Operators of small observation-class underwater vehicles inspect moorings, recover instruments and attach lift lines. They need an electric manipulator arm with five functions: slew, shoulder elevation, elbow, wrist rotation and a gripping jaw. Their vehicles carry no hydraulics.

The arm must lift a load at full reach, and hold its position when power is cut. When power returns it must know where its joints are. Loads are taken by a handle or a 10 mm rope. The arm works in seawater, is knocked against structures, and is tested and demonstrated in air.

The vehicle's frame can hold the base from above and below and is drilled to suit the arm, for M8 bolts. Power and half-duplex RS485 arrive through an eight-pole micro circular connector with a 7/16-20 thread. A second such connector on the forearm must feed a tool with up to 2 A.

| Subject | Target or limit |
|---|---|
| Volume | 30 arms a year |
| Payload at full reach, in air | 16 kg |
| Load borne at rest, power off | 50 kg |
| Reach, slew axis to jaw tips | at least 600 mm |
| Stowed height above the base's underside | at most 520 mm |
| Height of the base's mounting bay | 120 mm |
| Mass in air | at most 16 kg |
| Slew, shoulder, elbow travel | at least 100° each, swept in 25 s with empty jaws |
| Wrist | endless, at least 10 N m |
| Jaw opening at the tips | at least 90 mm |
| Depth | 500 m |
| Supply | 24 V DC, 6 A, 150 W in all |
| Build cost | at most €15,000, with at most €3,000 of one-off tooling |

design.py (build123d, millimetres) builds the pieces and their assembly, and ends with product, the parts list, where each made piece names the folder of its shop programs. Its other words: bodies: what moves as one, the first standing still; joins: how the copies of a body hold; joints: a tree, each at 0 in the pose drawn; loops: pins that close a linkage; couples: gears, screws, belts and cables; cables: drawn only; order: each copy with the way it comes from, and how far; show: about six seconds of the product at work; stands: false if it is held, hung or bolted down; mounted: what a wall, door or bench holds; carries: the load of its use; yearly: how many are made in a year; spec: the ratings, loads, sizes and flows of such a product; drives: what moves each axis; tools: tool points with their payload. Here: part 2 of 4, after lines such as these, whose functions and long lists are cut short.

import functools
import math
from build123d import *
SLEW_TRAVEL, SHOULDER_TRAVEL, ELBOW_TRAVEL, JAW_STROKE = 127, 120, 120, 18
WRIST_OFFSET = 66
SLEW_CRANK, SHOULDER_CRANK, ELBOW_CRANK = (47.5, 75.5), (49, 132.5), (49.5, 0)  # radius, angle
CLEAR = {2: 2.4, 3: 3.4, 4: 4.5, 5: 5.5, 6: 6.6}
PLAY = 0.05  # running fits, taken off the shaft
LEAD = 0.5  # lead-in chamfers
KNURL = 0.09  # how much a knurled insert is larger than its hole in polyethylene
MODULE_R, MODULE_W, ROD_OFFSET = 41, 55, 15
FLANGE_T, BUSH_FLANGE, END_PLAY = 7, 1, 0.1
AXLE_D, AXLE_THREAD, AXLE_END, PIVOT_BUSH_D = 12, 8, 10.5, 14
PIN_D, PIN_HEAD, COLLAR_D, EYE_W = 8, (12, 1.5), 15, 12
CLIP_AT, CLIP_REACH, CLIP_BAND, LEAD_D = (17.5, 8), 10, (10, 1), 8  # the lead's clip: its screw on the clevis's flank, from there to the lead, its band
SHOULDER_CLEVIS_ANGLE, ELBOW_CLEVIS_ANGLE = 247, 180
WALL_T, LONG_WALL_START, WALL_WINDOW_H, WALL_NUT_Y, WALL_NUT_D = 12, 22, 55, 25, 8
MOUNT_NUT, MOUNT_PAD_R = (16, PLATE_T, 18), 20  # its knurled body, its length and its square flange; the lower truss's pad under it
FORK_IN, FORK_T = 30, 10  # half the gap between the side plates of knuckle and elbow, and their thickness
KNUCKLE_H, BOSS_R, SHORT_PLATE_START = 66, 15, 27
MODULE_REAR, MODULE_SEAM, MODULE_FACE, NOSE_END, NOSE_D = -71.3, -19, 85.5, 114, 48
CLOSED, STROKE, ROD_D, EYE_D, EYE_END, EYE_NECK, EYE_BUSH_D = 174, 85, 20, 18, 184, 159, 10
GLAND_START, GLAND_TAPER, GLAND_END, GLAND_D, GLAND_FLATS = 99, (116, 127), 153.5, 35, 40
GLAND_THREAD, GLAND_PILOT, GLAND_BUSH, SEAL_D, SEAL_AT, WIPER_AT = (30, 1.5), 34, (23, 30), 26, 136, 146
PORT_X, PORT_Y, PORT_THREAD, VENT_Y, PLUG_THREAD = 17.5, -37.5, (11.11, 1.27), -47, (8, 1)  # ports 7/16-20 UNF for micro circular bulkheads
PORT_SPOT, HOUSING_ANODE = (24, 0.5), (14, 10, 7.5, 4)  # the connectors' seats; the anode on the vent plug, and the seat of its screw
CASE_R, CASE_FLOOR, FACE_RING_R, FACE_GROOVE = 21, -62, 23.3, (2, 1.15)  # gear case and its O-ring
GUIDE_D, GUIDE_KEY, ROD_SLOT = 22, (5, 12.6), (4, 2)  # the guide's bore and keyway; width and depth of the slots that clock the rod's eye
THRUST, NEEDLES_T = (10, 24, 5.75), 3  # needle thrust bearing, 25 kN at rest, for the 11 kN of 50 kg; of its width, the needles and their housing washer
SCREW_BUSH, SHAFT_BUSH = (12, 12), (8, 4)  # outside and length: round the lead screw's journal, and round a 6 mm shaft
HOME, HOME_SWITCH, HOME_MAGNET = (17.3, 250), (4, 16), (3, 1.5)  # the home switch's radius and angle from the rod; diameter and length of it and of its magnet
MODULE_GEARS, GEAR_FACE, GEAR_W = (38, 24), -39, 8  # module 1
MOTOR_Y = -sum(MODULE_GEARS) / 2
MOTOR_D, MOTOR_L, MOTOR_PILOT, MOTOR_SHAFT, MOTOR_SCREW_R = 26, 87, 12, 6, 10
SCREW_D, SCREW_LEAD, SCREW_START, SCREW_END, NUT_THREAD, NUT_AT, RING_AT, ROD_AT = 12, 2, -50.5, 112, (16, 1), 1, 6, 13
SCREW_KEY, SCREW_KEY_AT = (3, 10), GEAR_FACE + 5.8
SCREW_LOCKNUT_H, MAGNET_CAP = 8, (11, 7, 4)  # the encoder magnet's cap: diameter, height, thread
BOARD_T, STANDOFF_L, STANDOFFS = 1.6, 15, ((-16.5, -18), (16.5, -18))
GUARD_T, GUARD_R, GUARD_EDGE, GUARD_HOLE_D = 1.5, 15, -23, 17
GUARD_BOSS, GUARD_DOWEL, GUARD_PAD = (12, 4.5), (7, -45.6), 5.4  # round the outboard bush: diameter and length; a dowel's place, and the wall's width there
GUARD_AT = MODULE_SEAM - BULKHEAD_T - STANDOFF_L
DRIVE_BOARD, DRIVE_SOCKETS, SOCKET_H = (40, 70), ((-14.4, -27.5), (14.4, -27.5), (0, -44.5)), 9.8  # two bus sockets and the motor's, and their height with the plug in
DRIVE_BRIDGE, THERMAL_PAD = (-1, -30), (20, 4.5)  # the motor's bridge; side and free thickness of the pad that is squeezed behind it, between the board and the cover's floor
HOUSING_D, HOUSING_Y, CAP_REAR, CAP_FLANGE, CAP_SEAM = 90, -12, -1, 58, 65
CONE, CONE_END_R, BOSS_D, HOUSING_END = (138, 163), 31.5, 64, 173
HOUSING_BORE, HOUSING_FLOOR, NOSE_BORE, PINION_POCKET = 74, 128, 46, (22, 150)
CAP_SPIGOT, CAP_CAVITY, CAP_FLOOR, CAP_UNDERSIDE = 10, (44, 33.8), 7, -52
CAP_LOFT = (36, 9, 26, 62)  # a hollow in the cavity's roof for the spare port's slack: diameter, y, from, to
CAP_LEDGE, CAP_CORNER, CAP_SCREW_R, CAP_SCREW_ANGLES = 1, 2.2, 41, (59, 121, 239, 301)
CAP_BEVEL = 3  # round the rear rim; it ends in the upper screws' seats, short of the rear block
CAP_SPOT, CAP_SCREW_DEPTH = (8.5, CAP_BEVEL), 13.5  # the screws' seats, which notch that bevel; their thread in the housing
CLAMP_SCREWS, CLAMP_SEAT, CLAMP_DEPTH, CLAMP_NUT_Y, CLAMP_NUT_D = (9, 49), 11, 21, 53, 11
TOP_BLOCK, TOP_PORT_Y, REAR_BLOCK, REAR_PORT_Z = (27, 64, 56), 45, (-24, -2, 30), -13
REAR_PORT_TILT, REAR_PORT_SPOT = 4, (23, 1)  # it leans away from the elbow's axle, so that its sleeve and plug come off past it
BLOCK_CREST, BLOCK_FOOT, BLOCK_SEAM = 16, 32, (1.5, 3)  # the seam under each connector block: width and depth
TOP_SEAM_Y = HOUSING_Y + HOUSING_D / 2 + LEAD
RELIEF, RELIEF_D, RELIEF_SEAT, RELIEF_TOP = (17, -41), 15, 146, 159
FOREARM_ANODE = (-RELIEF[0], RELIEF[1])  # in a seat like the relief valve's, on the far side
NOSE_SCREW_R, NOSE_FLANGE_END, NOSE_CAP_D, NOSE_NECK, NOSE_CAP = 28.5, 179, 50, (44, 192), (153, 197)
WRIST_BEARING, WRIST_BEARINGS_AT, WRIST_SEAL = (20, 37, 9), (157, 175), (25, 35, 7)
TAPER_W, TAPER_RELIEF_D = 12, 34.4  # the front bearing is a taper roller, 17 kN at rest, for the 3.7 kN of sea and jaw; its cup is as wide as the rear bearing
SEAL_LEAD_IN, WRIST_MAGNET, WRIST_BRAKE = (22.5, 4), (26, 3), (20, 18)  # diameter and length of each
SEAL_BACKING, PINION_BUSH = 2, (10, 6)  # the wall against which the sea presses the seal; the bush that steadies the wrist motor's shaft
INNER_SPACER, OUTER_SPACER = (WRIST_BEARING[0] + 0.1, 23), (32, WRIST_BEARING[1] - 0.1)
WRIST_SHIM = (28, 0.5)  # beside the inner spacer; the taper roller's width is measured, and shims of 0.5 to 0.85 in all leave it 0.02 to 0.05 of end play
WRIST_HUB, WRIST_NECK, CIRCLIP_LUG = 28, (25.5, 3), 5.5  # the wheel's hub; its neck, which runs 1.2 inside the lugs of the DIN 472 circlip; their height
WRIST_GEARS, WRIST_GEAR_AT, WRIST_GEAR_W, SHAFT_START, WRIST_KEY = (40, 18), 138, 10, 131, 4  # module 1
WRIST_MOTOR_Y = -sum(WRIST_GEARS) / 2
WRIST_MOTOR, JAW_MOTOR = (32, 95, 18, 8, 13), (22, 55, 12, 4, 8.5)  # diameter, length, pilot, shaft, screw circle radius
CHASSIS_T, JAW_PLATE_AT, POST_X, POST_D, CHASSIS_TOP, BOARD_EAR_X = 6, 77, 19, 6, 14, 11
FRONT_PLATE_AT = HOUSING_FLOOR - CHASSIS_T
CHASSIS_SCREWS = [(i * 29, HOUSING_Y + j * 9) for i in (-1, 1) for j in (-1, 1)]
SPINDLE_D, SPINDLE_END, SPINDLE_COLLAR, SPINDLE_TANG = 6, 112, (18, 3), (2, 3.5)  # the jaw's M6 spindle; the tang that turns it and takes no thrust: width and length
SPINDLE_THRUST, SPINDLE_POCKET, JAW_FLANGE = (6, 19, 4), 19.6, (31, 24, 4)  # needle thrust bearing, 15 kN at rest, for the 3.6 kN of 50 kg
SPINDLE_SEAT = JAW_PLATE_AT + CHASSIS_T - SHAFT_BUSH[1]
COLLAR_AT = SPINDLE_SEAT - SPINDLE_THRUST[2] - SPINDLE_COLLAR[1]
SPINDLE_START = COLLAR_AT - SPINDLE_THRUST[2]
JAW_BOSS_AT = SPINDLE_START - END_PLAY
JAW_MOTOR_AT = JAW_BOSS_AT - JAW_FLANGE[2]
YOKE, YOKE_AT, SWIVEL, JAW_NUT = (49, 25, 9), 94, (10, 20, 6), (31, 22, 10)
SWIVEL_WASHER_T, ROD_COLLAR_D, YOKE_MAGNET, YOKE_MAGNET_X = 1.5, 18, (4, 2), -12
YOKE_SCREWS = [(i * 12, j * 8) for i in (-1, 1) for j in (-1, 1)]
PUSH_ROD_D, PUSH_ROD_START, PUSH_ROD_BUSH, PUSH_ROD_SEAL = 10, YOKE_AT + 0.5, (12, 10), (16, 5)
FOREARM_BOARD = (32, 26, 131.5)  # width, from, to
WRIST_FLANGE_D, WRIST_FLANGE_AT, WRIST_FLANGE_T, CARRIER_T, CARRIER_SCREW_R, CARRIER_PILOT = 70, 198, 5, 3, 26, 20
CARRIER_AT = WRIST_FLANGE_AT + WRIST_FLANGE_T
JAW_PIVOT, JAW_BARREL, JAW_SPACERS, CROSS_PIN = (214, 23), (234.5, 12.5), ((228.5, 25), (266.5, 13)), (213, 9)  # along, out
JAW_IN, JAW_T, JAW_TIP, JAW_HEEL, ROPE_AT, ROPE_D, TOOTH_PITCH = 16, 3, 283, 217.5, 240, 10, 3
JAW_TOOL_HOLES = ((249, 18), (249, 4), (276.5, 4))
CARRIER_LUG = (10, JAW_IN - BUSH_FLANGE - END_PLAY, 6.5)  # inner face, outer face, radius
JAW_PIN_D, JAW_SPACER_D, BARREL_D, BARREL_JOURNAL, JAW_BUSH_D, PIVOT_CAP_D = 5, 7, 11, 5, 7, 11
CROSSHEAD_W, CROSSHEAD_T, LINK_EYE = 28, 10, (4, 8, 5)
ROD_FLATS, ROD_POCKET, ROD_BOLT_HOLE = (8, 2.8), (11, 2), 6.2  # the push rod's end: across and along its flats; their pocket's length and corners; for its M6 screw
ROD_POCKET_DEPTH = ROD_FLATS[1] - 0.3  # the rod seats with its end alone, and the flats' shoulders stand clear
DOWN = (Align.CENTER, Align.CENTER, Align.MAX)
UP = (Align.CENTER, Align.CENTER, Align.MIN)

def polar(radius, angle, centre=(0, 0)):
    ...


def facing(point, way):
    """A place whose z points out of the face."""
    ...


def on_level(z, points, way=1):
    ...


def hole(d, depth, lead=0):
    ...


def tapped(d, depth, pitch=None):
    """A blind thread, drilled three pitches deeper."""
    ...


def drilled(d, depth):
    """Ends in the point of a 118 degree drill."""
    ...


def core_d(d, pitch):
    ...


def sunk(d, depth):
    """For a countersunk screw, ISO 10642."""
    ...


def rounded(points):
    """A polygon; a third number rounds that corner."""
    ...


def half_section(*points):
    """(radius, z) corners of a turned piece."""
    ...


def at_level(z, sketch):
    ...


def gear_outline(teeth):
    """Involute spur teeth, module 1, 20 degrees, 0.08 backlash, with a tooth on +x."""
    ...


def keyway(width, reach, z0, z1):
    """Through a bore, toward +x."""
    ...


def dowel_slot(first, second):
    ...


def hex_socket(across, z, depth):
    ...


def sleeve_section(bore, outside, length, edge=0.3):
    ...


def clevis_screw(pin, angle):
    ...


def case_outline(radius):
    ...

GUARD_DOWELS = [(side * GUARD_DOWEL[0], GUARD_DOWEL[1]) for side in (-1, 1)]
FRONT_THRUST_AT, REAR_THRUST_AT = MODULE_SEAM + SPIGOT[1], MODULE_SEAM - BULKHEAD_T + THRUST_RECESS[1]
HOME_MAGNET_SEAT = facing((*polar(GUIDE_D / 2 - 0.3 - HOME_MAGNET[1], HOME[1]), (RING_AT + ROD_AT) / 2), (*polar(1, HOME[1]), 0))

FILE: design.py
def make_gear_guard():
    """A lid between the gears and the board. Its wall keeps the looms off the pinion and stands dowelled on the bulkhead; its boss holds the outboard bush, which takes two thirds of the mesh's side load off the gearhead."""
    foot = GUARD_AT + STANDOFF_L
    with BuildSketch() as wall:
        with Locations((0, MOTOR_Y)):
            Circle(GUARD_R)
        with Locations((0, GUARD_DOWEL[1])):
            SlotCenterToCenter(2 * GUARD_DOWEL[0], GUARD_PAD)
        fillet([v for v in wall.vertices() if GUARD_DOWEL[1] < v.Y < MOTOR_Y - 1], 3.2)
    with BuildPart() as guard:
        with BuildSketch(Plane.XY.offset(GUARD_AT)) as lid:
            add(case_outline(CASE_R - LEAD))
            with Locations((0, GUARD_EDGE)):
                Rectangle(MODULE_W, MODULE_W, align=(Align.CENTER, Align.MIN), mode=Mode.INTERSECT)
            add(wall.sketch)
            fillet([v for v in lid.vertices() if abs(v.X) < GUARD_R and abs(v.Y - GUARD_EDGE) < 0.1], 3.2)
            Circle(GUARD_HOLE_D / 2, mode=Mode.SUBTRACT)
            with Locations(*STANDOFFS):
                Circle(1.6, mode=Mode.SUBTRACT)
        extrude(amount=-GUARD_T)
        with BuildSketch(Plane.XY.offset(GUARD_AT)):
            add(wall.sketch)
            with Locations((0, MOTOR_Y)):
                Circle(GUARD_R - GUARD_T, mode=Mode.SUBTRACT)
                Rectangle(MODULE_W, MODULE_W, rotation=45, align=Align.MIN, mode=Mode.SUBTRACT)
        extrude(amount=STANDOFF_L)
        with on_level(GUARD_AT, [(0, MOTOR_Y)]):
            Cylinder(GUARD_BOSS[0] / 2, GUARD_BOSS[1], align=DOWN)
            hole(SHAFT_BUSH[0], GUARD_BOSS[1], 0.3)
        with on_level(foot, GUARD_DOWELS[:1]):
            hole(3, 6)
        extrude(at_level(foot, dowel_slot(*GUARD_DOWELS)), amount=-6, mode=Mode.SUBTRACT)
    return guard.part


GLAND_RING_AT = NOSE_END - 2.8


def make_gland():
    thread, pilot, r, clear, seal = GLAND_THREAD[0] / 2, (GLAND_PILOT - PLAY) / 2, GLAND_D / 2, ROD_D / 2 + 0.2, SEAL_D / 2
    outside = [(thread - 1, GLAND_START), (thread, GLAND_START + 1), (thread, NOSE_END - 8.5), (thread - 1.1, NOSE_END - 8.5), (thread - 1.1, NOSE_END - 5.5), (pilot - 0.3, NOSE_END - 5.5), (pilot, NOSE_END - 5.2),
               (pilot, GLAND_RING_AT - 1), (pilot - 1.1, GLAND_RING_AT - 1), (pilot - 1.1, GLAND_RING_AT + 1), (pilot, GLAND_RING_AT + 1), (pilot, NOSE_END),
               (NOSE_D / 2, NOSE_END), (NOSE_D / 2, GLAND_TAPER[0]), (r, GLAND_TAPER[1]), (r, GLAND_END - 4.5), (r - 3, GLAND_END)]
    inside = [(clear + 1, GLAND_END), (clear, GLAND_END - 1), (clear, WIPER_AT + 4), (seal, WIPER_AT + 4), (seal, WIPER_AT), (clear, WIPER_AT), (clear, SEAL_AT + 5), (seal, SEAL_AT + 5), (seal, SEAL_AT), (clear, SEAL_AT),
              (clear, GLAND_START + GLAND_BUSH[1]), (GLAND_BUSH[0] / 2, GLAND_START + GLAND_BUSH[1]), (GLAND_BUSH[0] / 2, GLAND_START + 0.3), (GLAND_BUSH[0] / 2 + 0.3, GLAND_START)]
    with BuildPart() as gland:
        revolve(half_section(*outside, *inside), Axis.Z)
        with BuildSketch(Plane.XY.offset(GLAND_TAPER[0] + 1)):
            Circle(NOSE_D)
            Rectangle(GLAND_FLATS, GLAND_FLATS, rotation=45, mode=Mode.SUBTRACT)
        extrude(amount=12, mode=Mode.SUBTRACT)
    return gland.part


def make_rod():
    """Two slots cross its inner end; the guide ring's tongues in one or the other set the eye along or across the module."""
    r, eye = (ROD_D - PLAY) / 2, EYE_D / 2
    with BuildPart() as rod:
        revolve(half_section((0, ROD_AT), (r - 0.3, ROD_AT), (r, ROD_AT + 0.3), (r, EYE_NECK - 3), (eye, EYE_NECK), (eye, EYE_END - 2.5), (eye - 2.5, EYE_END), (0, EYE_END)), Axis.Z)
        with on_level(ROD_AT, [(0, 0)], -1):
            tapped(NUT_THREAD[0], 14, NUT_THREAD[1])
            hole(SCREW_D + 1, SCREW_END + 2 - ROD_AT)
        with Locations((0, 0, ROD_AT)), PolarLocations(0, 2, angular_range=180):
            Box(ROD_D, *ROD_SLOT, align=UP, mode=Mode.SUBTRACT)
        with Locations(*[(side * (EYE_W / 2 + 5), 0, CLOSED - 9) for side in (-1, 1)]):
            Box(10, ROD_D, 25, align=UP, mode=Mode.SUBTRACT)
        with Locations(facing((EYE_W / 2, 0, CLOSED), (1, 0, 0))):
            hole(EYE_BUSH_D, EYE_W, LEAD)
    return rod.part


def make_guide_ring():
    """Clamped between nut and rod; its lug runs in the body's keyway, and against the gland's bush it is the stroke's outer stop. It carries the home switch's magnet."""
    with BuildPart() as ring:
        with BuildSketch(Plane.XY.offset(RING_AT)):
            Circle(GUIDE_D / 2 - 0.1)
            Rectangle(GUIDE_KEY[1] - 0.2, GUIDE_KEY[0] - 0.2, align=(Align.MIN, Align.CENTER))
            with Locations(*[(GUIDE_D / 2 - 0.6, side * (GUIDE_KEY[0] / 2 + 1.5)) for side in (-1, 1)]):
                Circle(1.6, mode=Mode.SUBTRACT)
            Circle(NUT_THREAD[0] / 2 + 0.1, mode=Mode.SUBTRACT)
        extrude(amount=ROD_AT - RING_AT)
        with BuildSketch(Plane.XY.offset(ROD_AT)):
            Circle(ROD_D / 2 - 0.2)
            Circle(NUT_THREAD[0] / 2 + 0.1, mode=Mode.SUBTRACT)
            Rectangle(ROD_D, ROD_SLOT[0] - PLAY, mode=Mode.INTERSECT)
        extrude(amount=ROD_SLOT[1] - 0.2)
        with Locations(HOME_MAGNET_SEAT):
            Cylinder(HOME_MAGNET[0] / 2 + PLAY, 2 * HOME_MAGNET[1], align=UP, mode=Mode.SUBTRACT)
    return ring.part


def gear(teeth, width, bore, hub_d, hub_l, key=None, set_screw=False, neck=None):
    """Teeth from z = 0 to width, the hub beyond them; neck: diameter and length of the hub's thinner end."""
    end, r = width + hub_l, (neck[0] if neck else hub_d) / 2
    shoulder = [(hub_d / 2, end - neck[1] - (hub_d / 2 - r)), (r, end - neck[1])] if neck else []
    with BuildPart() as part:
        extrude(gear_outline(teeth), amount=width)
        revolve(half_section((0, width), (hub_d / 2, width), *shoulder, (r, end - 0.3), (r - 0.3, end), (0, end)), Axis.Z)
        with on_level(end, [(0, 0)]):
            hole(bore, end, 0.3)
        if key:
            keyway(key, bore / 2 + 0.45 * key, 0, end)
        if set_screw:
            with Locations(facing((0, hub_d / 2, width + hub_l / 2), (0, 1, 0))):
                hole(3, hub_d / 2)
    return part.part


def make_screw_wheel():
    return gear(MODULE_GEARS[0], GEAR_W, THRUST[0], 18, REAR_THRUST_AT - THRUST[2] - GEAR_FACE - GEAR_W, key=SCREW_KEY[0])


def make_motor_pinion():
    return gear(MODULE_GEARS[1], GEAR_W, MOTOR_SHAFT, 14, 5.5, key=2, set_screw=True)


def make_drive_board():
    with BuildPart() as board:
        with BuildSketch():
            with Locations((0, -ROD_OFFSET)):
                SlotOverall(DRIVE_BOARD[1], DRIVE_BOARD[0], rotation=90)
        extrude(amount=BOARD_T)
        with on_level(BOARD_T, STANDOFFS):
            hole(3.2, BOARD_T)
    return board.part


# ---- Forearm
CAP_SCREWS = [polar(CAP_SCREW_R, angle, (0, HOUSING_Y)) for angle in CAP_SCREW_ANGLES]
NOSE_SCREWS = [polar(NOSE_SCREW_R, 60 * k) for k in range(6)]
CAP_RING_AT = CAP_SEAM + 5
ELBOW_SCREW = clevis_screw(polar(*ELBOW_CRANK), ELBOW_CLEVIS_ANGLE)
SPARE_WAY, SPARE_WAY_D, INPUT_WAY_Y, INPUT_WAY_D = ((0, TOP_PORT_Y - 3, 37.5), (0, -1, 1)), 12, 16, 10  # wire ways from the two ports into the cavity
REAR_SEAT = Pos(0, REAR_BLOCK[1] + REAR_PORT_SPOT[1], REAR_PORT_Z) * Rot(90 + REAR_PORT_TILT, 0, 0)


def make_elbow_plate():
    """x along the forearm, y up from the elbow axis."""
    top, pin_at = WRIST_OFFSET + CAP_LEDGE, polar(*ELBOW_CRANK)
    with BuildPart() as plate:
        with BuildSketch():
            add(rounded(((CAP_REAR, top), (CAP_REAR, 22, 10), polar(BOSS_R, 135), polar(BOSS_R, -85), polar(CAP_FLANGE - pin_at[0], -85, pin_at), (CAP_FLANGE, 0), (CAP_FLANGE, top, CAP_CORNER + 0.3))))
            Circle(BOSS_R)
            with Locations(pin_at):
                Circle(CAP_FLANGE - pin_at[0])
            with Locations((sum(CLAMP_SCREWS) / 2 - 1, 31)):
                RectangleRounded(40, 22, 8, mode=Mode.SUBTRACT)
        extrude(amount=FORK_T)
        for side in (-1, 1):
            with on_level(FORK_T * (side > 0), [(0, 0)], side):
                hole(PIVOT_BUSH_D, FORK_T, LEAD)
            with on_level(FORK_T * (side > 0), [pin_at], side):
                hole(PIN_D, FORK_T, LEAD)
            with on_level(FORK_T * (side > 0), [ELBOW_SCREW], side):
                sunk(4, FORK_T)
        with on_level(FORK_T, [(x, CLAMP_NUT_Y) for x in CLAMP_SCREWS]):
            hole(CLAMP_NUT_D, FORK_T)
        with Locations(*[facing((x, top, FORK_T / 2), (0, 1, 0)) for x in CLAMP_SCREWS]):
            hole(CLEAR[5], CLAMP_DEPTH)
    return plate.part


def make_cross_dowel():
    r = CLAMP_NUT_D / 2 - PLAY
    with BuildPart() as dowel:
        revolve(half_section((0, 0), (r - LEAD, 0), (r, LEAD), (r, FORK_T - LEAD), (r - LEAD, FORK_T), (0, FORK_T)), Axis.Z)
        with Locations(facing((0, r, FORK_T / 2), (0, 1, 0))):
            hole(5, 2 * r)
    return dowel.part


def block_necks():
    """What the seams leave of the top block, in x and z, and of the rear block, in x and y."""
    necks = []
    for width, start, end in ((BLOCK_FOOT, *TOP_BLOCK[:2]), (BLOCK_FOOT - 4, *REAR_BLOCK[1:])):
        with BuildSketch() as neck:
            with Locations((0, (start + end) / 2)):
                Rectangle(width - 2 * BLOCK_SEAM[1], end - start - 2 * BLOCK_SEAM[1])
        necks.append(neck.sketch)
    return necks


def make_rear_cap():
    """The two connector blocks are one piece with the cap, which saves two seals"""
    r, spigot, crest, foot = HOUSING_D / 2, (HOUSING_BORE - PLAY) / 2, BLOCK_CREST / 2, BLOCK_FOOT / 2
    centre = Axis((0, HOUSING_Y, 0), (0, 0, 1))
    (z0, z1, top), (tail, low, high) = TOP_BLOCK, REAR_BLOCK
    with BuildPart() as cap:
        revolve(Pos(0, HOUSING_Y) * half_section((0, CAP_REAR), (r, CAP_REAR), (r, CAP_SEAM), (spigot, CAP_SEAM), (spigot, CAP_RING_AT - 1), (spigot - 1.1, CAP_RING_AT - 1),
                                                 (spigot - 1.1, CAP_RING_AT + 1), (spigot, CAP_RING_AT + 1), (spigot, CAP_SEAM + CAP_SPIGOT - LEAD), (spigot - LEAD, CAP_SEAM + CAP_SPIGOT), (0, CAP_SEAM + CAP_SPIGOT)), centre)
        rim = half_section((r - CAP_BEVEL, CAP_REAR), (r + 1, CAP_REAR), (r + 1, CAP_REAR + CAP_BEVEL + 1))
        revolve(Pos(0, HOUSING_Y) * Rot(0, 0, CAP_SCREW_ANGLES[1]) * rim, centre, 360 + CAP_SCREW_ANGLES[0] - CAP_SCREW_ANGLES[1], mode=Mode.SUBTRACT)
        seat = rounded(((-HOUSING_D, CAP_REAR), (CAP_LEDGE, CAP_REAR), (CAP_LEDGE, CAP_FLANGE, CAP_CORNER), (-HOUSING_D, CAP_FLANGE)))
        for x in (FORK_IN, -FORK_IN - r):
            extrude(Plane.YZ.offset(x) * seat, amount=r, mode=Mode.SUBTRACT)
        with Locations((0, CAP_UNDERSIDE, CAP_REAR)):
            Box(HOUSING_D, r, CAP_FLANGE - CAP_REAR, align=(Align.CENTER, Align.MAX, Align.MIN), mode=Mode.SUBTRACT)
        extrude(at_level(z0, rounded(((-foot, 25), (foot, 25), (foot, TOP_PORT_Y - 3), (crest, top), (-crest, top), (-foot, TOP_PORT_Y - 3)))), amount=z1 - z0)
        extrude(Plane.YZ * rounded(((top - 12, z0), (top, z0), (top, z0 + 10))), amount=foot, both=True, mode=Mode.SUBTRACT)
        extrude(Plane.XZ.offset(-high) * rounded(((-foot + 2, CAP_REAR), (-foot + 2, REAR_PORT_Z), (-crest, tail), (crest, tail), (foot - 2, REAR_PORT_Z), (foot - 2, CAP_REAR))), amount=high - low)
        for level, neck in zip((Plane.XZ.offset(-TOP_SEAM_Y), Plane.XY.offset(CAP_REAR)), block_necks()):
            with BuildSketch(level):
                Rectangle(HOUSING_D, 2 * HOUSING_D)
                add(neck, mode=Mode.SUBTRACT)
            extrude(amount=-BLOCK_SEAM[0], mode=Mode.SUBTRACT)
        with BuildSketch(Plane.XY.offset(CAP_FLOOR)) as cavity:
            with Locations((0, HOUSING_Y)):
                Circle(CAP_CAVITY[1])
                Rectangle(CAP_CAVITY[0], HOUSING_D, mode=Mode.INTERSECT)
            fillet(cavity.vertices(), 10.5)
        extrude(amount=CAP_SEAM + CAP_SPIGOT - CAP_FLOOR, mode=Mode.SUBTRACT)
        with on_level(CAP_LOFT[3], [(0, CAP_LOFT[1])]):
            hole(CAP_LOFT[0], CAP_LOFT[3] - CAP_LOFT[2])
        with on_level(CAP_REAR, CAP_SCREWS, -1):
            hole(*CAP_SPOT)
            hole(CLEAR[4], CAP_SEAM - CAP_REAR)
        with Locations(*[facing((side * (FORK_IN + FORK_T / 2), CLAMP_SEAT + 20, z), (0, 1, 0)) for side in (-1, 1) for z in CLAMP_SCREWS]):
            hole(10, 20)
            hole(CLEAR[5], CLAMP_SEAT + 20 - CAP_LEDGE)
        with on_level(z1, [(0, TOP_PORT_Y)]):
            hole(PORT_THREAD[0], 12)
            hole(core_d(*PORT_THREAD), 24)
        with Locations(facing(SPARE_WAY[0], SPARE_WAY[1]) * Pos(0, 0, 40)):
            drilled(SPARE_WAY_D, 40)
        with Locations(REAR_SEAT):
            Cylinder(REAR_PORT_SPOT[0] / 2, 5, align=UP, mode=Mode.SUBTRACT)
            hole(PORT_THREAD[0], 12)
            hole(core_d(*PORT_THREAD), 22)
        with on_level(CAP_FLOOR, [(0, INPUT_WAY_Y)]):
            hole(INPUT_WAY_D, CAP_FLOOR - REAR_PORT_Z)
    return cap.part


def make_forearm_housing():
    r = HOUSING_D / 2
    with BuildPart() as housing:
        revolve(Pos(0, HOUSING_Y) * half_section((0, CAP_SEAM), (r - 0.3, CAP_SEAM), (r, CAP_SEAM + 0.3), (r, CONE[0]), (CONE_END_R, CONE[1]), (0, CONE[1])), Axis((0, HOUSING_Y, 0), (0, 0, 1)))
        with Locations((0, 0, CONE[0])):
            Cylinder(BOSS_D / 2, HOUSING_END - CONE[0], align=UP)
        with on_level(CAP_SEAM, [(0, HOUSING_Y)], -1):
            hole(HOUSING_BORE, HOUSING_FLOOR - CAP_SEAM, LEAD)
        with on_level(HOUSING_END, [(0, 0)]):
            hole(NOSE_BORE, HOUSING_END - HOUSING_FLOOR, LEAD)
        with on_level(HOUSING_FLOOR, [(0, WRIST_MOTOR_Y)], -1):
            hole(PINION_POCKET[0], PINION_POCKET[1] - HOUSING_FLOOR)
            hole(PINION_BUSH[0], PINION_POCKET[1] - HOUSING_FLOOR + PINION_BUSH[1] + 1)
        with on_level(CAP_SEAM, CAP_SCREWS, -1):
            tapped(4, CAP_SCREW_DEPTH)
        with on_level(HOUSING_FLOOR, CHASSIS_SCREWS, -1):
            tapped(4, 8)
        with on_level(HOUSING_END, NOSE_SCREWS):
            tapped(3, 7)
        with on_level(CONE[1], [RELIEF]):
            hole(RELIEF_D + 0.5, CONE[1] - RELIEF_SEAT)
            hole(PLUG_THREAD[0], CONE[1] - RELIEF_SEAT + 10)
            hole(core_d(*PLUG_THREAD), CONE[1] - HOUSING_FLOOR)
        with on_level(CONE[1], [FOREARM_ANODE]):
            hole(RELIEF_D + 0.5, CONE[1] - RELIEF_SEAT)
            tapped(4, CONE[1] - RELIEF_SEAT + 11.5)
    return housing.part


NOSE_RING_AT = HOUSING_END - 4
CUP_SHOULDER, WRIST_SHOULDER = WRIST_BEARINGS_AT[1] + WRIST_BEARING[2], WRIST_BEARINGS_AT[1] + TAPER_W
WRIST_SEAL_AT, TRACK_AT = WRIST_SHOULDER + 1 + SEAL_BACKING, WRIST_SHOULDER + SEAL_LEAD_IN[1]


def make_nose_cap():
    (start, end), pilot, seat, seal, clip = NOSE_CAP, (NOSE_BORE - PLAY) / 2, WRIST_BEARING[1] / 2, WRIST_SEAL[1] / 2, WRIST_BEARINGS_AT[0]
    flange, nose, neck, lip = BOSS_D / 2, NOSE_CAP_D / 2, NOSE_NECK[0] / 2, WRIST_SEAL[0] / 2 + 0.5
    with BuildPart() as cap:
        revolve(half_section((pilot - 1, start), (pilot, start + 1), (pilot, NOSE_RING_AT - 1), (pilot - 1.1, NOSE_RING_AT - 1), (pilot - 1.1, NOSE_RING_AT + 1), (pilot, NOSE_RING_AT + 1), (pilot, HOUSING_END),
                             (flange - 0.3, HOUSING_END), (flange, HOUSING_END + 0.3), (flange, NOSE_FLANGE_END - LEAD), (flange - LEAD, NOSE_FLANGE_END), (nose, NOSE_FLANGE_END), (nose, NOSE_NECK[1]), (neck, end),
                             (seal + LEAD, end), (seal, end - LEAD), (seal, WRIST_SEAL_AT), (lip, WRIST_SEAL_AT), (lip, WRIST_SEAL_AT - SEAL_BACKING), (TAPER_RELIEF_D / 2, WRIST_SEAL_AT - SEAL_BACKING),
                             (TAPER_RELIEF_D / 2, CUP_SHOULDER), (seat, CUP_SHOULDER), (seat, clip), (seat + 1, clip), (seat + 1, clip - 1.6), (seat, clip - 1.6), (seat, start + LEAD), (seat + LEAD, start)), Axis.Z)
        with on_level(NOSE_FLANGE_END, NOSE_SCREWS):
            hole(CLEAR[3], NOSE_FLANGE_END - HOUSING_END)
    return cap.part


CARRIER_SCREWS = [polar(CARRIER_SCREW_R, 90 * k) for k in range(4)]
SHAFT_THREAD = (20, 1)
PUSH_ROD_SEAL_AT = CARRIER_AT - 1.5 - PUSH_ROD_SEAL[1]


def make_wrist_shaft():
    """The seal's track is plunge ground to Ra 0.3, behind a lead-in to DIN 3760; a bush at each end guides the push rod."""
    journal, track, flange, bore = WRIST_BEARING[0] / 2, WRIST_SEAL[0] / 2, WRIST_FLANGE_D / 2, PUSH_ROD_D / 2 + 0.25
    bush, seal, pilot, bush_at = PUSH_ROD_BUSH[0] / 2, PUSH_ROD_SEAL[0] / 2, CARRIER_PILOT / 2, PUSH_ROD_SEAL_AT - PUSH_ROD_BUSH[1]
    with BuildPart() as shaft:
        revolve(half_section((bush, SHAFT_START), (journal - 0.8, SHAFT_START), (journal, SHAFT_START + 0.8), (journal, WRIST_GEAR_AT + 0.5), (journal - 0.7, WRIST_GEAR_AT + 0.5), (journal - 0.7, WRIST_GEAR_AT + 2.5),
                             (journal - PLAY / 2, WRIST_GEAR_AT + 2.5), (journal - PLAY / 2, WRIST_BEARINGS_AT[0]), (journal, WRIST_BEARINGS_AT[0]), (journal, WRIST_SHOULDER),
                             (SEAL_LEAD_IN[0] / 2, WRIST_SHOULDER), (track, TRACK_AT), (track, WRIST_FLANGE_AT),
                             (flange - LEAD, WRIST_FLANGE_AT), (flange, WRIST_FLANGE_AT + LEAD), (flange, CARRIER_AT - 0.2), (flange - 0.2, CARRIER_AT), (pilot + 0.3, CARRIER_AT), (pilot, CARRIER_AT - 0.3), (pilot, CARRIER_AT - 1.5),
                             (seal, CARRIER_AT - 1.5), (seal, PUSH_ROD_SEAL_AT), (bush, PUSH_ROD_SEAL_AT), (bush, bush_at), (bore, bush_at),
                             (bore, SHAFT_START + PUSH_ROD_BUSH[1]), (bush, SHAFT_START + PUSH_ROD_BUSH[1])), Axis.Z)
        with BuildSketch(Plane.YZ.offset(journal - 2.5)):
            with Locations((0, SHAFT_START)):
                SlotOverall(2 * (WRIST_BEARINGS_AT[0] - 1 - SHAFT_START), WRIST_KEY, rotation=90)
        extrude(amount=3, mode=Mode.SUBTRACT)
        with on_level(CARRIER_AT, CARRIER_SCREWS):
            hole(5, WRIST_FLANGE_T)
    return shaft.part


def bearing_spacer(bore, outside, shim=0):
    with BuildPart() as spacer:
        revolve(sleeve_section(bore, outside, WRIST_BEARINGS_AT[1] - WRIST_BEARINGS_AT[0] - WRIST_BEARING[2] - shim), Axis.Z)
    return spacer.part


def make_inner_spacer():
    return bearing_spacer(*INNER_SPACER, WRIST_SHIM[1])


def make_outer_spacer():
    return bearing_spacer(*OUTER_SPACER)


def make_wrist_wheel():
    return gear(WRIST_GEARS[0], WRIST_GEAR_W, WRIST_BEARING[0], WRIST_HUB, WRIST_BEARINGS_AT[0] - WRIST_GEAR_AT - WRIST_GEAR_W, key=WRIST_KEY, neck=WRIST_NECK)


def make_wrist_pinion():
    return gear(WRIST_GEARS[1], WRIST_GEAR_W, WRIST_MOTOR[3], 15, 8, key=2, set_screw=True)


POSTS = [(side * POST_X, 0) for side in (-1, 1)]
WRIST_MOTOR_SCREWS = [polar(WRIST_MOTOR[4], 45 + 90 * k, (0, WRIST_MOTOR_Y)) for k in range(4)]
JAW_MOTOR_SCREWS = [polar(JAW_MOTOR[4], 90 + 120 * k) for k in range(3)]
JAW_FLANGE_SCREWS, JAW_FLANGE_DOWELS = ([(side * 12.5, side * way * 8) for side in (-1, 1)] for way in (1, -1))


def board_ears(z):
    """Two pads on a chassis plate's upper edge, tapped for the board."""
    with Locations(*[(side * BOARD_EAR_X, CHASSIS_TOP - 2, z) for side in (-1, 1)]):
        Box(7, 4, CHASSIS_T, align=UP)
    with Locations(*[facing((side * BOARD_EAR_X, CHASSIS_TOP, z + CHASSIS_T / 2), (0, 1, 0)) for side in (-1, 1)]):
        tapped(3, 5.5)

def make_wrist_motor_plate():
    with BuildPart() as plate:
        with BuildSketch(Plane.XY.offset(FRONT_PLATE_AT)):
            with Locations((0, HOUSING_Y)):
                Circle(HOUSING_BORE / 2 - PLAY)
            with Locations((0, CHASSIS_TOP - 1)):
                Rectangle(HOUSING_D, HOUSING_D, align=(Align.CENTER, Align.MAX), mode=Mode.INTERSECT)
        extrude(amount=CHASSIS_T)
        board_ears(FRONT_PLATE_AT)
        for d, points in ((PUSH_ROD_D + 2, [(0, 0)]), (WRIST_MOTOR[2], [(0, WRIST_MOTOR_Y)]), (CLEAR[4], CHASSIS_SCREWS), (3, [RELIEF])):
            with on_level(HOUSING_FLOOR, points):
                hole(d, CHASSIS_T)
        with on_level(HOUSING_FLOOR, POSTS + WRIST_MOTOR_SCREWS):
            sunk(3, CHASSIS_T)
    return plate.part


def make_jaw_motor_plate():
    """Its boss houses the spindle's two thrust bearings; the jaws' pull goes from the pocket's floor into the posts, and none of it into the gearmotor."""
    front = JAW_PLATE_AT + CHASSIS_T
    with BuildPart() as plate:
        with BuildSketch(Plane.XY.offset(JAW_PLATE_AT)):
            with Locations((0, 0.5)):
                RectangleRounded(2 * POST_X + 9, 2 * CHASSIS_TOP - 3, 4)
        extrude(amount=CHASSIS_T)
        board_ears(JAW_PLATE_AT)
        with BuildSketch(Plane.XY.offset(JAW_BOSS_AT)):
            RectangleRounded(*JAW_FLANGE[:2], 3)
        extrude(amount=JAW_PLATE_AT - JAW_BOSS_AT)
        with on_level(JAW_BOSS_AT, [(0, 0)], -1):
            hole(SPINDLE_POCKET, SPINDLE_SEAT - JAW_BOSS_AT, 0.3)
        with on_level(front, [(0, 0)]):
            hole(SHAFT_BUSH[0], SHAFT_BUSH[1], 0.3)
        with on_level(front, POSTS):
            hole(CLEAR[3], CHASSIS_T)
        with on_level(JAW_BOSS_AT, JAW_FLANGE_SCREWS, -1):
            tapped(3, 7)
        with on_level(JAW_BOSS_AT, JAW_FLANGE_DOWELS, -1):
            hole(3, 7)
    return plate.part


def make_jaw_motor_flange():
    """Carries the gearmotor and backs the rear thrust bearing, on which sea and opening jaws push the spindle."""
    with BuildPart() as flange:
        with BuildSketch(Plane.XY.offset(JAW_MOTOR_AT)):
            RectangleRounded(*JAW_FLANGE[:2], 3)
        extrude(amount=JAW_FLANGE[2])
        for d, points in ((JAW_MOTOR[2], [(0, 0)]), (CLEAR[2], JAW_MOTOR_SCREWS), (CLEAR[3], JAW_FLANGE_SCREWS), (3, JAW_FLANGE_DOWELS[:1])):
            with on_level(JAW_BOSS_AT, points):
                hole(d, JAW_FLANGE[2])
        extrude(at_level(JAW_MOTOR_AT, dowel_slot(*JAW_FLANGE_DOWELS)), amount=JAW_FLANGE[2], mode=Mode.SUBTRACT)
        with on_level(JAW_BOSS_AT, JAW_MOTOR_SCREWS):
            hole(4.2, 2.2)
    return flange.part


def make_jaw_spindle():
    """Its collar runs between the thrust bearings; the gearmotor's tang turns it by the slot, and is free along it."""
    r, collar, front = SPINDLE_D / 2, SPINDLE_COLLAR[0] / 2, COLLAR_AT + SPINDLE_COLLAR[1]
    with BuildPart() as spindle:
        revolve(half_section((0, SPINDLE_START), (r - 0.3, SPINDLE_START), (r, SPINDLE_START + 0.3), (r, COLLAR_AT), (collar, COLLAR_AT), (collar, front), (r, front),
                             (r, SPINDLE_END - 0.7), (r - 0.7, SPINDLE_END), (0, SPINDLE_END)), Axis.Z)
        with Locations((0, 0, SPINDLE_START)):
            Box(2 * SPINDLE_D, *SPINDLE_TANG, align=UP, mode=Mode.SUBTRACT)
    return spindle.part


POST_L = FRONT_PLATE_AT - JAW_PLATE_AT - CHASSIS_T


def tie(d, length, thread, depth):
    """A round spacer, tapped at both ends."""
    r = d / 2
    with BuildPart() as part:
        revolve(half_section((0, -length / 2), (r - 0.2, -length / 2), (r, 0.2 - length / 2), (r, length / 2 - 0.2), (r - 0.2, length / 2), (0, length / 2)), Axis.Z)
        for side in (-1, 1):
            with on_level(side * length / 2, [(0, 0)], side):
                tapped(thread, depth)
    return part.part


def make_guide_post():
    return tie(POST_D - PLAY, POST_L, 3, 7)


YOKE_MAGNET_AT = (YOKE_MAGNET_X, YOKE[1] / 2, YOKE[2] / 2)


def make_yoke():
    """Slides on the posts and holds the push rod's collar between two thrust washers, so that the rod turns with the wrist. Its magnet tells the board the jaws' opening."""
    with BuildPart() as yoke:
        with BuildSketch():
            RectangleRounded(YOKE[0], YOKE[1], 6)
        extrude(amount=YOKE[2])
        with on_level(0, [(0, 0)], -1):
            hole(SWIVEL[1], SWIVEL[2], 0.3)
            hole(PUSH_ROD_D + 1, YOKE[2])
        with Locations(facing(YOKE_MAGNET_AT, (0, 1, 0))):
            hole(YOKE_MAGNET[0] + 0.1, YOKE_MAGNET[1])
        with on_level(0, POSTS, -1):
            hole(POST_D, YOKE[2], LEAD)
        with on_level(0, YOKE_SCREWS, -1):
            hole(3, YOKE[2])
    return yoke.part


def make_jaw_nut():
    with BuildPart() as nut:
        with BuildSketch():
            RectangleRounded(JAW_NUT[0], JAW_NUT[1] + 2, 2)
        extrude(amount=-JAW_NUT[2])
        with on_level(0, [(0, 0)]):
            hole(SPINDLE_D, JAW_NUT[2])
        with on_level(-JAW_NUT[2], YOKE_SCREWS, -1):
            sunk(3, JAW_NUT[2])
    return nut.part


CROSSHEAD_AT = CROSS_PIN[0] - CROSSHEAD_T / 2
PUSH_ROD_END = CROSSHEAD_AT + ROD_POCKET_DEPTH
ROD_COLLAR = (YOKE_AT + SWIVEL_WASHER_T + PLAY, YOKE_AT + SWIVEL[2] - SWIVEL_WASHER_T - PLAY)


def make_push_rod():
    """Collar and screw bear the 3.6 kN with which a 50 kg handle wedges the jaws; its flats key it to the crosshead, which is held while the screw is turned."""
    r, collar, (across, length) = (PUSH_ROD_D - PLAY) / 2, ROD_COLLAR_D / 2, ROD_FLATS
    with BuildPart() as rod:
        revolve(half_section((0, PUSH_ROD_START), (r - 0.3, PUSH_ROD_START), (r, PUSH_ROD_START + 0.3), (r, ROD_COLLAR[0]), (collar, ROD_COLLAR[0]), (collar, ROD_COLLAR[1]), (r, ROD_COLLAR[1]),
                             (r, PUSH_ROD_END - 1), (r - 0.4, PUSH_ROD_END), (0, PUSH_ROD_END)), Axis.Z)
        with on_level(PUSH_ROD_START, [(0, 0)], -1):
            hole(SPINDLE_D + 0.5, JAW_STROKE + 2)
        with on_level(PUSH_ROD_END, [(0, 0)]):
            tapped(6, 10.5)
        with on_level(PUSH_ROD_END, [(side * across, 0) for side in (-1, 1)]):
            Box(across, across, length, align=DOWN, mode=Mode.SUBTRACT)
    return rod.part


FOREARM_BOARD_SCREWS = [(side * BOARD_EAR_X, -z - CHASSIS_T / 2) for side in (-1, 1) for z in (JAW_PLATE_AT, FRONT_PLATE_AT)]


def make_forearm_board():
    width, start, end = FOREARM_BOARD
    with BuildPart() as board:
        with BuildSketch():
            with Locations((0, -(start + end) / 2)):
                RectangleRounded(width, end - start, 2)
        extrude(amount=BOARD_T)
        with on_level(BOARD_T, FOREARM_BOARD_SCREWS):
            hole(3.2, BOARD_T)
    return board.part


# ---- Gripper
def make_jaw_carrier():
    inner, outer, r = CARRIER_LUG
    face = CARRIER_AT + CARRIER_T
    with BuildPart() as carrier:
        revolve(half_section((PUSH_ROD_D / 2 + 0.5, CARRIER_AT - 1.4), (CARRIER_PILOT / 2 - 0.3, CARRIER_AT - 1.4), ((CARRIER_PILOT - PLAY) / 2, CARRIER_AT - 1.1), ((CARRIER_PILOT - PLAY) / 2, CARRIER_AT), (WRIST_FLANGE_D / 2 - 0.2, CARRIER_AT),
                             (WRIST_FLANGE_D / 2, CARRIER_AT + 0.2), (WRIST_FLANGE_D / 2, face), (PUSH_ROD_D / 2 + 0.5, face)), Axis.Z)
        for x in (inner, -outer):
            with BuildSketch(Plane.YZ.offset(x)):
                with Locations(*[(side * JAW_PIVOT[1], JAW_PIVOT[0]) for side in (-1, 1)]):
                    Circle(r)
                    Rectangle(2 * r, JAW_PIVOT[0] - face, align=(Align.CENTER, Align.MAX))
                    Circle(JAW_BUSH_D / 2, mode=Mode.SUBTRACT)
            extrude(amount=outer - inner)
        with on_level(face, CARRIER_SCREWS):
            hole(CLEAR[5], CARRIER_T)
    return carrier.part


def jaw_plate(outer):
    """x along the forearm, y out from the gripping edge."""
    (px, py), r = JAW_PIVOT, 7
    notches = [x for k in range(22) if abs((x := JAW_HEEL + 2.5 + k * TOOTH_PITCH) - ROPE_AT) > ROPE_D / 2 + 1.5 and x < JAW_TIP - 2]
    with BuildPart() as plate:
        with BuildSketch():
            add(rounded(((JAW_HEEL, 0), (JAW_TIP, 0), (JAW_TIP - 0.5, 4.5), (272, 15.5), (229, py + r), (px, py + r), (px, py - r), (JAW_HEEL, py - r, 3))))
            with Locations(JAW_PIVOT):
                Circle(r)
            with Locations((ROPE_AT, 0)):
                Circle(ROPE_D / 2, mode=Mode.SUBTRACT)
            with Locations(*[(x, 0) for x in notches]):
                RegularPolygon(1, 4, mode=Mode.SUBTRACT)
        extrude(amount=JAW_T)
        for d, points in ((JAW_PIN_D, [JAW_PIVOT]), (JAW_BUSH_D, [JAW_BARREL]), (3, JAW_TOOL_HOLES)):
            with on_level(JAW_T, points):
                hole(d, JAW_T)
        with on_level(JAW_T * (outer > 0), JAW_SPACERS, outer):
            sunk(4, JAW_T)
    return plate.part


def make_right_jaw_plate():
    return jaw_plate(1)


def make_left_jaw_plate():
    return jaw_plate(-1)


def make_jaw_spacer():
    return tie(JAW_SPACER_D, 2 * JAW_IN, 4, 8.5)


JAW_PIN_L = 2 * (JAW_IN + JAW_T) + 0.2


def make_jaw_pin():
    return tie(JAW_PIN_D - PLAY, JAW_PIN_L, 3, 8)


def make_pivot_cap():
    r = PIVOT_CAP_D / 2
    with BuildPart() as cap:
        revolve(half_section((0, 0), (r, 0), (r, 1.5), (r - 1.5, 3), (0, 3)), Axis.Z)
        with on_level(3, [(0, 0)]):
            sunk(3, 3)
    return cap.part


def make_link_barrel():
    r, journal, half, end = BARREL_D / 2, (BARREL_JOURNAL - PLAY) / 2, JAW_IN - BUSH_FLANGE - END_PLAY, JAW_IN + JAW_T
    side = [(r, half - LEAD), (r - LEAD, half), (journal, half), (journal, end - LEAD), (journal - LEAD, end), (0, end)]
    with BuildPart() as barrel:
        revolve(half_section(*[(x, -z) for x, z in side[::-1]], *side), Axis.Z)
        with Locations(*[facing((side * r, 0, 0), (side, 0, 0)) for side in (-1, 1)]):
            hole(9, 1)
            hole(CLEAR[4], r)
    return barrel.part


def make_crosshead():
    with BuildPart() as head:
        with BuildSketch(Plane.YZ):
            SlotCenterToCenter(2 * CROSS_PIN[1], CROSSHEAD_T)
            with Locations((-CROSS_PIN[1], 0), (CROSS_PIN[1], 0)):
                Circle(LINK_EYE[0] / 2, mode=Mode.SUBTRACT)
        extrude(amount=CROSSHEAD_W / 2, both=True)
        with BuildSketch():
            with Locations(*[(0, side * (CROSS_PIN[1] + 1.5)) for side in (-1, 1)]):
                RectangleRounded(LINK_EYE[2] + 0.4, 13, 1.6)
            Circle(ROD_BOLT_HOLE / 2)
        extrude(amount=CROSSHEAD_T, both=True, mode=Mode.SUBTRACT)
        with BuildSketch(Plane.XY.offset(-CROSSHEAD_T / 2)):
            RectangleRounded(ROD_FLATS[0] + 2 * PLAY, *ROD_POCKET)
        extrude(amount=ROD_POCKET_DEPTH, mode=Mode.SUBTRACT)
    return head.part


# ---- Bought parts
HEAD = {2: (3.8, 1.5), 3: (5.5, 2.5), 4: (7, 3), 5: (8.5, 4), 6: (10, 5)}  # head and key of ISO 4762


def make_cap_screw(d, length):
    with BuildPart() as screw:
        r = HEAD[d][0] / 2
        revolve(half_section((0, -length), (0.38 * d, -length), (d / 2, 0.12 * d - length), (d / 2, 0), (r, 0), (r, 0.9 * d), (0.9 * r, d), (0, d)), Axis.Z)
        hex_socket(HEAD[d][1], d, 0.55 * d)
    return screw.part


def make_flush_screw(d, length):
    with BuildPart() as screw:
        revolve(half_section((0, -length), (0.4 * d, -length), (d / 2, 0.1 * d - length), (d / 2, -0.62 * d), (1.12 * d, 0), (0, 0)), Axis.Z)
        hex_socket({3: 2, 4: 2.5, 6: 4}[d], 0, 0.44 * d)
    return screw.part


def make_set_screw(d, length):
    with BuildPart() as screw:
        revolve(half_section((0, -length), (0.38 * d, -length), (d / 2, 0.12 * d - length), (d / 2, 0), (0, 0)), Axis.Z)
        hex_socket(d / 2, 0, 0.39 * length)
    return screw.part


def make_hexagon(bore, across, height):
    with BuildPart() as nut:
        with BuildSketch():
            RegularPolygon(across / 2, 6, major_radius=False)
            Circle(bore / 2, mode=Mode.SUBTRACT)
        extrude(amount=height)
    return nut.part


def make_ring(bore, outside, length):
    with BuildPart() as ring:
        with BuildSketch():
            Circle(outside / 2)
            Circle(bore / 2, mode=Mode.SUBTRACT)
        extrude(amount=length)
    return ring.part


def make_insert():
    with BuildPart() as insert:
        Cylinder(2.5, 8, align=DOWN)
        hole(4, 8)
    return insert.part


def make_dowel(d, length):
    with BuildPart() as dowel:
        Cylinder(d / 2, length, align=UP)
        chamfer(dowel.edges().filter_by(GeomType.CIRCLE), d / 10)
    return dowel.part


def make_disc_magnet(d, height):
    with BuildPart() as magnet:
        Cylinder(d / 2, height, align=UP)
        chamfer(magnet.edges().filter_by(GeomType.CIRCLE), 0.15)
    return magnet.part


def make_flanged_bush(bore, outside, flange, length):
    """The flange stands on z = 0."""
    end = BUSH_FLANGE - length
    with BuildPart() as bush:
        revolve(half_section((bore / 2, BUSH_FLANGE), (bore / 2, end), (outside / 2, end), (outside / 2, 0), (flange / 2, 0), (flange / 2, BUSH_FLANGE)), Axis.Z)
    return bush.part


def make_inner_ring(bore, outside, width):
    return make_ring(bore, bore + 0.32 * (outside - bore), width)


def make_outer_ring(bore, outside, width):
    """With the balls and their cage, which stand back from its faces."""
    a, b, c = bore / 2 + 0.16 * (outside - bore) + 0.05, outside / 2 - 0.16 * (outside - bore), outside / 2
    with BuildPart() as ring:
        revolve(half_section((a, 0.3), (b, 0.3), (b, 0), (c, 0), (c, width), (b, width), (b, width - 0.3), (a, width - 0.3)), Axis.Z)
    return ring.part


def make_thrust_needles(bore, outside, _):
    """Housing washer and needle cage, standing on their seat."""
    return make_ring(bore + 2 * PLAY, outside, NEEDLES_T - PLAY)


def make_thrust_washer(bore, outside, width):
    """The shaft washer, beyond the needles."""
    with BuildPart() as washer:
        revolve(half_section((bore / 2, NEEDLES_T), (outside / 2, NEEDLES_T), (outside / 2, width), (bore / 2, width)), Axis.Z)
    return washer.part


def make_taper_cup():
    _, outside, width = WRIST_BEARING
    with BuildPart() as cup:
        revolve(half_section((14.5, 0), (outside / 2, 0), (outside / 2, width), (16.8, width)), Axis.Z)
    return cup.part


def make_taper_cone():
    """With the rollers and their cage."""
    bore, _, width = WRIST_BEARING
    with BuildPart() as cone:
        revolve(half_section((bore / 2, 0), (12.2, 0), (12.2, 1), (14.7, 1), (16.75, width), (16.2, TAPER_W - 1), (14, TAPER_W - 1), (14, TAPER_W), (bore / 2, TAPER_W)), Axis.Z)
    return cone.part


def make_o_ring(bore, cord):
    with BuildPart() as ring:
        Torus((bore + cord) / 2, cord / 2)
    return ring.part


def make_cover_o_ring():
    path = case_outline(FACE_RING_R).wire()
    with BuildPart() as ring:
        with BuildSketch(Plane(path @ 0, z_dir=path % 0)):
            Circle(0.75)
        sweep(path=path)
    return ring.part


def make_lip_seal(bore, outside, width):
    """Its lips, toward +z, are drawn 0.35 into shaft and groove."""
    a, b = bore / 2, outside / 2
    with BuildPart() as seal:
        revolve(half_section((a + 0.1, 0), (b, 0), (b, width / 2), (b + 0.35, width - LEAD), (b - 0.8, width), ((a + b) / 2, width / 2), (a + 0.8, width), (a - 0.35, width - LEAD)), Axis.Z)
    return seal.part


def make_circlip(outside, back, thickness):
    """DIN 472, as it lies in its groove: widest at the back, with a lug for the pliers at each end."""
    lug = CIRCLIP_LUG / 2
    with BuildPart() as clip:
        with BuildSketch():
            Circle(outside / 2)
            with Locations((0.7, 0)):
                Circle(outside / 2 - back + 0.7, mode=Mode.SUBTRACT)
            with Locations(*[polar(outside / 2 - lug - 0.1, side * 20) for side in (-1, 1)]):
                Circle(lug - 0.1)
                Circle(1.25, mode=Mode.SUBTRACT)
            Rectangle(outside, outside / 5, align=(Align.MIN, Align.CENTER), mode=Mode.SUBTRACT)
        extrude(amount=thickness)
    return clip.part


def make_key(side, length):
    with BuildPart() as key:
        with BuildSketch(Plane.YZ):
            SlotOverall(length, side, rotation=90)
        extrude(amount=side)
    return key.part


def make_locknut():
    with BuildPart() as nut:
        add(make_ring(SHAFT_THREAD[0], 32, 6))
        with PolarLocations(16, 4):
            Box(4, 4, 6, align=UP, mode=Mode.SUBTRACT)
    return nut.part


def make_standoff():
    with BuildPart() as standoff:
        with BuildSketch():
            RegularPolygon(2.5, 6, major_radius=False)
        extrude(amount=STANDOFF_L)
        Cylinder(1.5, 5, align=DOWN)
        with on_level(STANDOFF_L, [(0, 0)]):
            hole(3, 7)
    return standoff.part


def make_encoder_magnet():
    d, height, depth = MAGNET_CAP
    with BuildPart() as cap:
        Cylinder(d / 2, height, align=UP)
        with on_level(0, [(0, 0)], -1):
            hole(8, depth)
    return cap.part


def make_thermal_pad():
    side, thickness = THERMAL_PAD
    with BuildPart() as pad:
        Box(side, side, thickness, align=UP)
    return pad.part


def make_housing_anode():
    d, length, seat, depth = HOUSING_ANODE
    with BuildPart() as anode:
        Cylinder(d / 2, length, align=UP)
        with on_level(length, [(0, 0)]):
            hole(seat, depth)
            hole(CLEAR[4], length)
    return anode.part


def make_lead_clip():
    """Its screw at the origin, the lead along y."""
    width, band = CLIP_BAND
    with BuildPart() as clip:
        with BuildSketch(Plane.XZ):
            with Locations((-4.5, 0)):
                Rectangle(CLIP_REACH + 4.5, band, align=Align.MIN)
            with Locations((CLIP_REACH, LEAD_D / 2 + band + 0.2)):
                Circle(LEAD_D / 2 + band)
                Circle(LEAD_D / 2, mode=Mode.SUBTRACT)
        extrude(amount=width / 2, both=True)
        with on_level(band, [(0, 0)]):
            hole(CLEAR[4], band)
    return clip.part


def make_wall_dowel():
    with BuildPart() as dowel:
        Cylinder(WALL_NUT_D / 2 - PLAY, 10)
        Cylinder(2, WALL_NUT_D, rotation=(90, 0, 0), mode=Mode.SUBTRACT)
    return dowel.part


def make_mount_nut():
    with BuildPart() as nut:
        with BuildSketch():
            RectangleRounded(MOUNT_NUT[2], MOUNT_NUT[2], 2)
        extrude(amount=1.5)
        Cylinder((MOUNT_NUT[0] + KNURL) / 2, MOUNT_NUT[1], align=DOWN)
        with on_level(-MOUNT_NUT[1], [(0, 0)], -1):
            hole(8, MOUNT_NUT[1] + 1.5, 1)
    return nut.part


def make_gearmotor(d, length, pilot, shaft, screws, thread, brake=None):
    """Its face on z = 0, its body below."""
    with BuildPart() as motor:
        r = d / 2
        revolve(half_section((0, -length), (r - 1, -length), (r - 1, 8 - length), (r - 0.3, 8 - length), (r - 0.3, -0.45 * length), (r, -0.45 * length), (r, 0), (pilot / 2 - PLAY, 0), (pilot / 2 - PLAY, 2), (0, 2)), Axis.Z)
        if brake:
            with Locations((0, 0, -length)):
                Cylinder(brake[0] / 2, brake[1], align=DOWN)
        with on_level(2, [(0, 0)]):
            hole(shaft + PLAY, 14)
        with on_level(0, screws):
            hole(thread, 5.5)
    return motor.part


def make_motor_shaft(d, length, key=None, tang=None):
    """key: where its 2 mm parallel key begins and ends; tang: width and length between two flats at its end."""
    with BuildPart() as shaft:
        revolve(half_section((0, -11.95), (d / 2, -11.95), (d / 2, length - LEAD), (d / 2 - LEAD, length), (0, length)), Axis.Z)
        if key:
            with Locations((d / 2, 0, key[0])):
                Box(1.6, 2 - PLAY, key[1] - key[0], align=UP)
        if tang:
            with Locations(*[(0, side * (tang[0] - PLAY + d) / 2, length) for side in (-1, 1)]):
                Box(d, d, tang[1], align=DOWN, mode=Mode.SUBTRACT)
    return shaft.part


def make_lead_screw():
    """Tr12x2, with the journal, keyway and locknut thread of its fixed end."""
    journal, collar_at = THRUST[0] / 2, FRONT_THRUST_AT + THRUST[2]
    with BuildPart() as screw:
        revolve(half_section((0, SCREW_START), (4, SCREW_START), (4, GEAR_FACE + LEAD), (journal, GEAR_FACE + LEAD), (journal, collar_at), (7.5, collar_at), (7.5, NUT_AT - LEAD), (SCREW_D / 2, NUT_AT - LEAD),
                             (SCREW_D / 2, SCREW_END - 1), (SCREW_D / 2 - 1, SCREW_END), (0, SCREW_END)), Axis.Z)
        add(Pos(journal - 1.8, 0, SCREW_KEY_AT) * make_key(*SCREW_KEY), mode=Mode.SUBTRACT)
    return screw.part


def make_lead_nut():
    with BuildPart() as nut:
        with BuildSketch(Plane.XY.offset(NUT_AT)):
            Circle(GUIDE_D / 2 - LEAD)
            Rectangle(GUIDE_D, 19, mode=Mode.INTERSECT)
        extrude(amount=RING_AT - NUT_AT)
        with Locations((0, 0, RING_AT)):
            Cylinder(NUT_THREAD[0] / 2, ROD_AT - RING_AT + 12, align=UP)
        Cylinder(SCREW_D / 2 + PLAY, 60, mode=Mode.SUBTRACT)
    return nut.part


def make_vent_plug():
    with BuildPart() as plug:
        revolve(half_section((0, -9), (PLUG_THREAD[0] / 2, -9), (PLUG_THREAD[0] / 2, 0), (7, 0), (7, 3.5), (6.5, 4), (0, 4)), Axis.Z)
        hex_socket(5, 4, 3)
        with on_level(1, [(0, 0)]):
            hole(4, 8.5)
    return plug.part


def make_relief_valve():
    top = RELIEF_TOP - RELIEF_SEAT
    with BuildPart() as valve:
        revolve(half_section((0, -8), (PLUG_THREAD[0] / 2, -8), (PLUG_THREAD[0] / 2, 0), (RELIEF_D / 2, 0), (RELIEF_D / 2, top - 0.3), (RELIEF_D / 2 - 0.3, top), (0, top)), Axis.Z)
        with on_level(top, [(-5, 0), (5, 0)]):
            hole(2.5, 3)
    return valve.part


MATING_FACE, PLUG_END, SLEEVE = 31, 57, (8.5, 49.5, 22)  # from the bulkhead's seat; the sleeve's ends and diameter
PLUG_RING, SHORT_SLEEVE_END = (38, 40), 43  # the ring by which a sleeve holds its plug; the forearm's input has a short sleeve, which clears the shoulder's module when the elbow is stretched
PLUG_TAPER, SHORT_PLUG_END = 6.5, 50.5  # the shoulder's and the forearm's inputs have a short plug and sleeve, which leave their leads room to bend


def contacts(male, way):
    with on_level(MATING_FACE, [polar(4.2, 45 * k) for k in range(8)], -way if male else way):
        if male:
            Cylinder(0.8, 5, align=DOWN)
        else:
            hole(1.6, 5.5)


def make_bulkhead_connector(male):
    with BuildPart() as connector:
        with BuildSketch():
            RegularPolygon(9.5, 6, major_radius=False, rotation=30)
        extrude(amount=8)
        revolve(half_section((0, -2), (3.5, -2), (3.5, -10), (PORT_THREAD[0] / 2, -10), (PORT_THREAD[0] / 2, 8), (8, 8), (8, 14), (7.5, 14), (7.5, MATING_FACE), (0, MATING_FACE)), Axis.Z)
        contacts(male, 1)
    return connector.part


def make_plug(male, tail=0, end=PLUG_END):
    """Moulded on its lead; with a tail, a dummy plug and its handle."""
    grip = [(4.5, end + tail - 8), (7, end + tail - 7), (7, end + tail - 1), (6, end + tail), (0, end + tail)] if tail else [(0, end)]
    with BuildPart() as plug:
        revolve(half_section((0, MATING_FACE), (7.5, MATING_FACE), (7.5, PLUG_RING[0]), (8.7, PLUG_RING[0]), (8.7, PLUG_RING[1]), (7.5, PLUG_RING[1]), (7.5, end - PLUG_TAPER), (4.5, end), *grip), Axis.Z)
        contacts(male, -1)
    return plug.part


def make_locking_sleeve(flutes, end=SLEEVE[1]):
    start, d = SLEEVE[::2]
    with BuildPart() as sleeve:
        revolve(half_section((8, start), (d / 2 - LEAD, start), (d / 2, start + LEAD), (d / 2, end - 1), (d / 2 - 1, end), (7.7, end), (7.7, PLUG_RING[1]), (9, PLUG_RING[1]), (9, 14), (8.8, 14), (8.8, start + 5.5), (8, start + 5.5)), Axis.Z)
        if flutes:
            with Locations((0, 0, end)), PolarLocations(d / 2 + 0.9, flutes):
                Cylinder(1.4, 18, align=DOWN, mode=Mode.SUBTRACT)
    return sleeve.part


def make_eye_bolt():
    bore, outside, width = LINK_EYE
    with BuildPart() as bolt:
        Cylinder(outside / 2, width)
        with Locations((15, 0, 0)):
            Cylinder(2, 30, rotation=(0, 90, 0))
        Cylinder(bore / 2 + PLAY, width, mode=Mode.SUBTRACT)
    return bolt.part


# ---- Pieces
YEARLY = 30
HDPE, ALLOY, STAINLESS = "HDPE", "aluminium 6061-T6", "stainless steel 316"
BLACK, ANODISED, GREY, BRIGHT = "#161616 plastic", "#45423e anodised aluminium", "#5c5b59 anodised aluminium", "stainless steel"
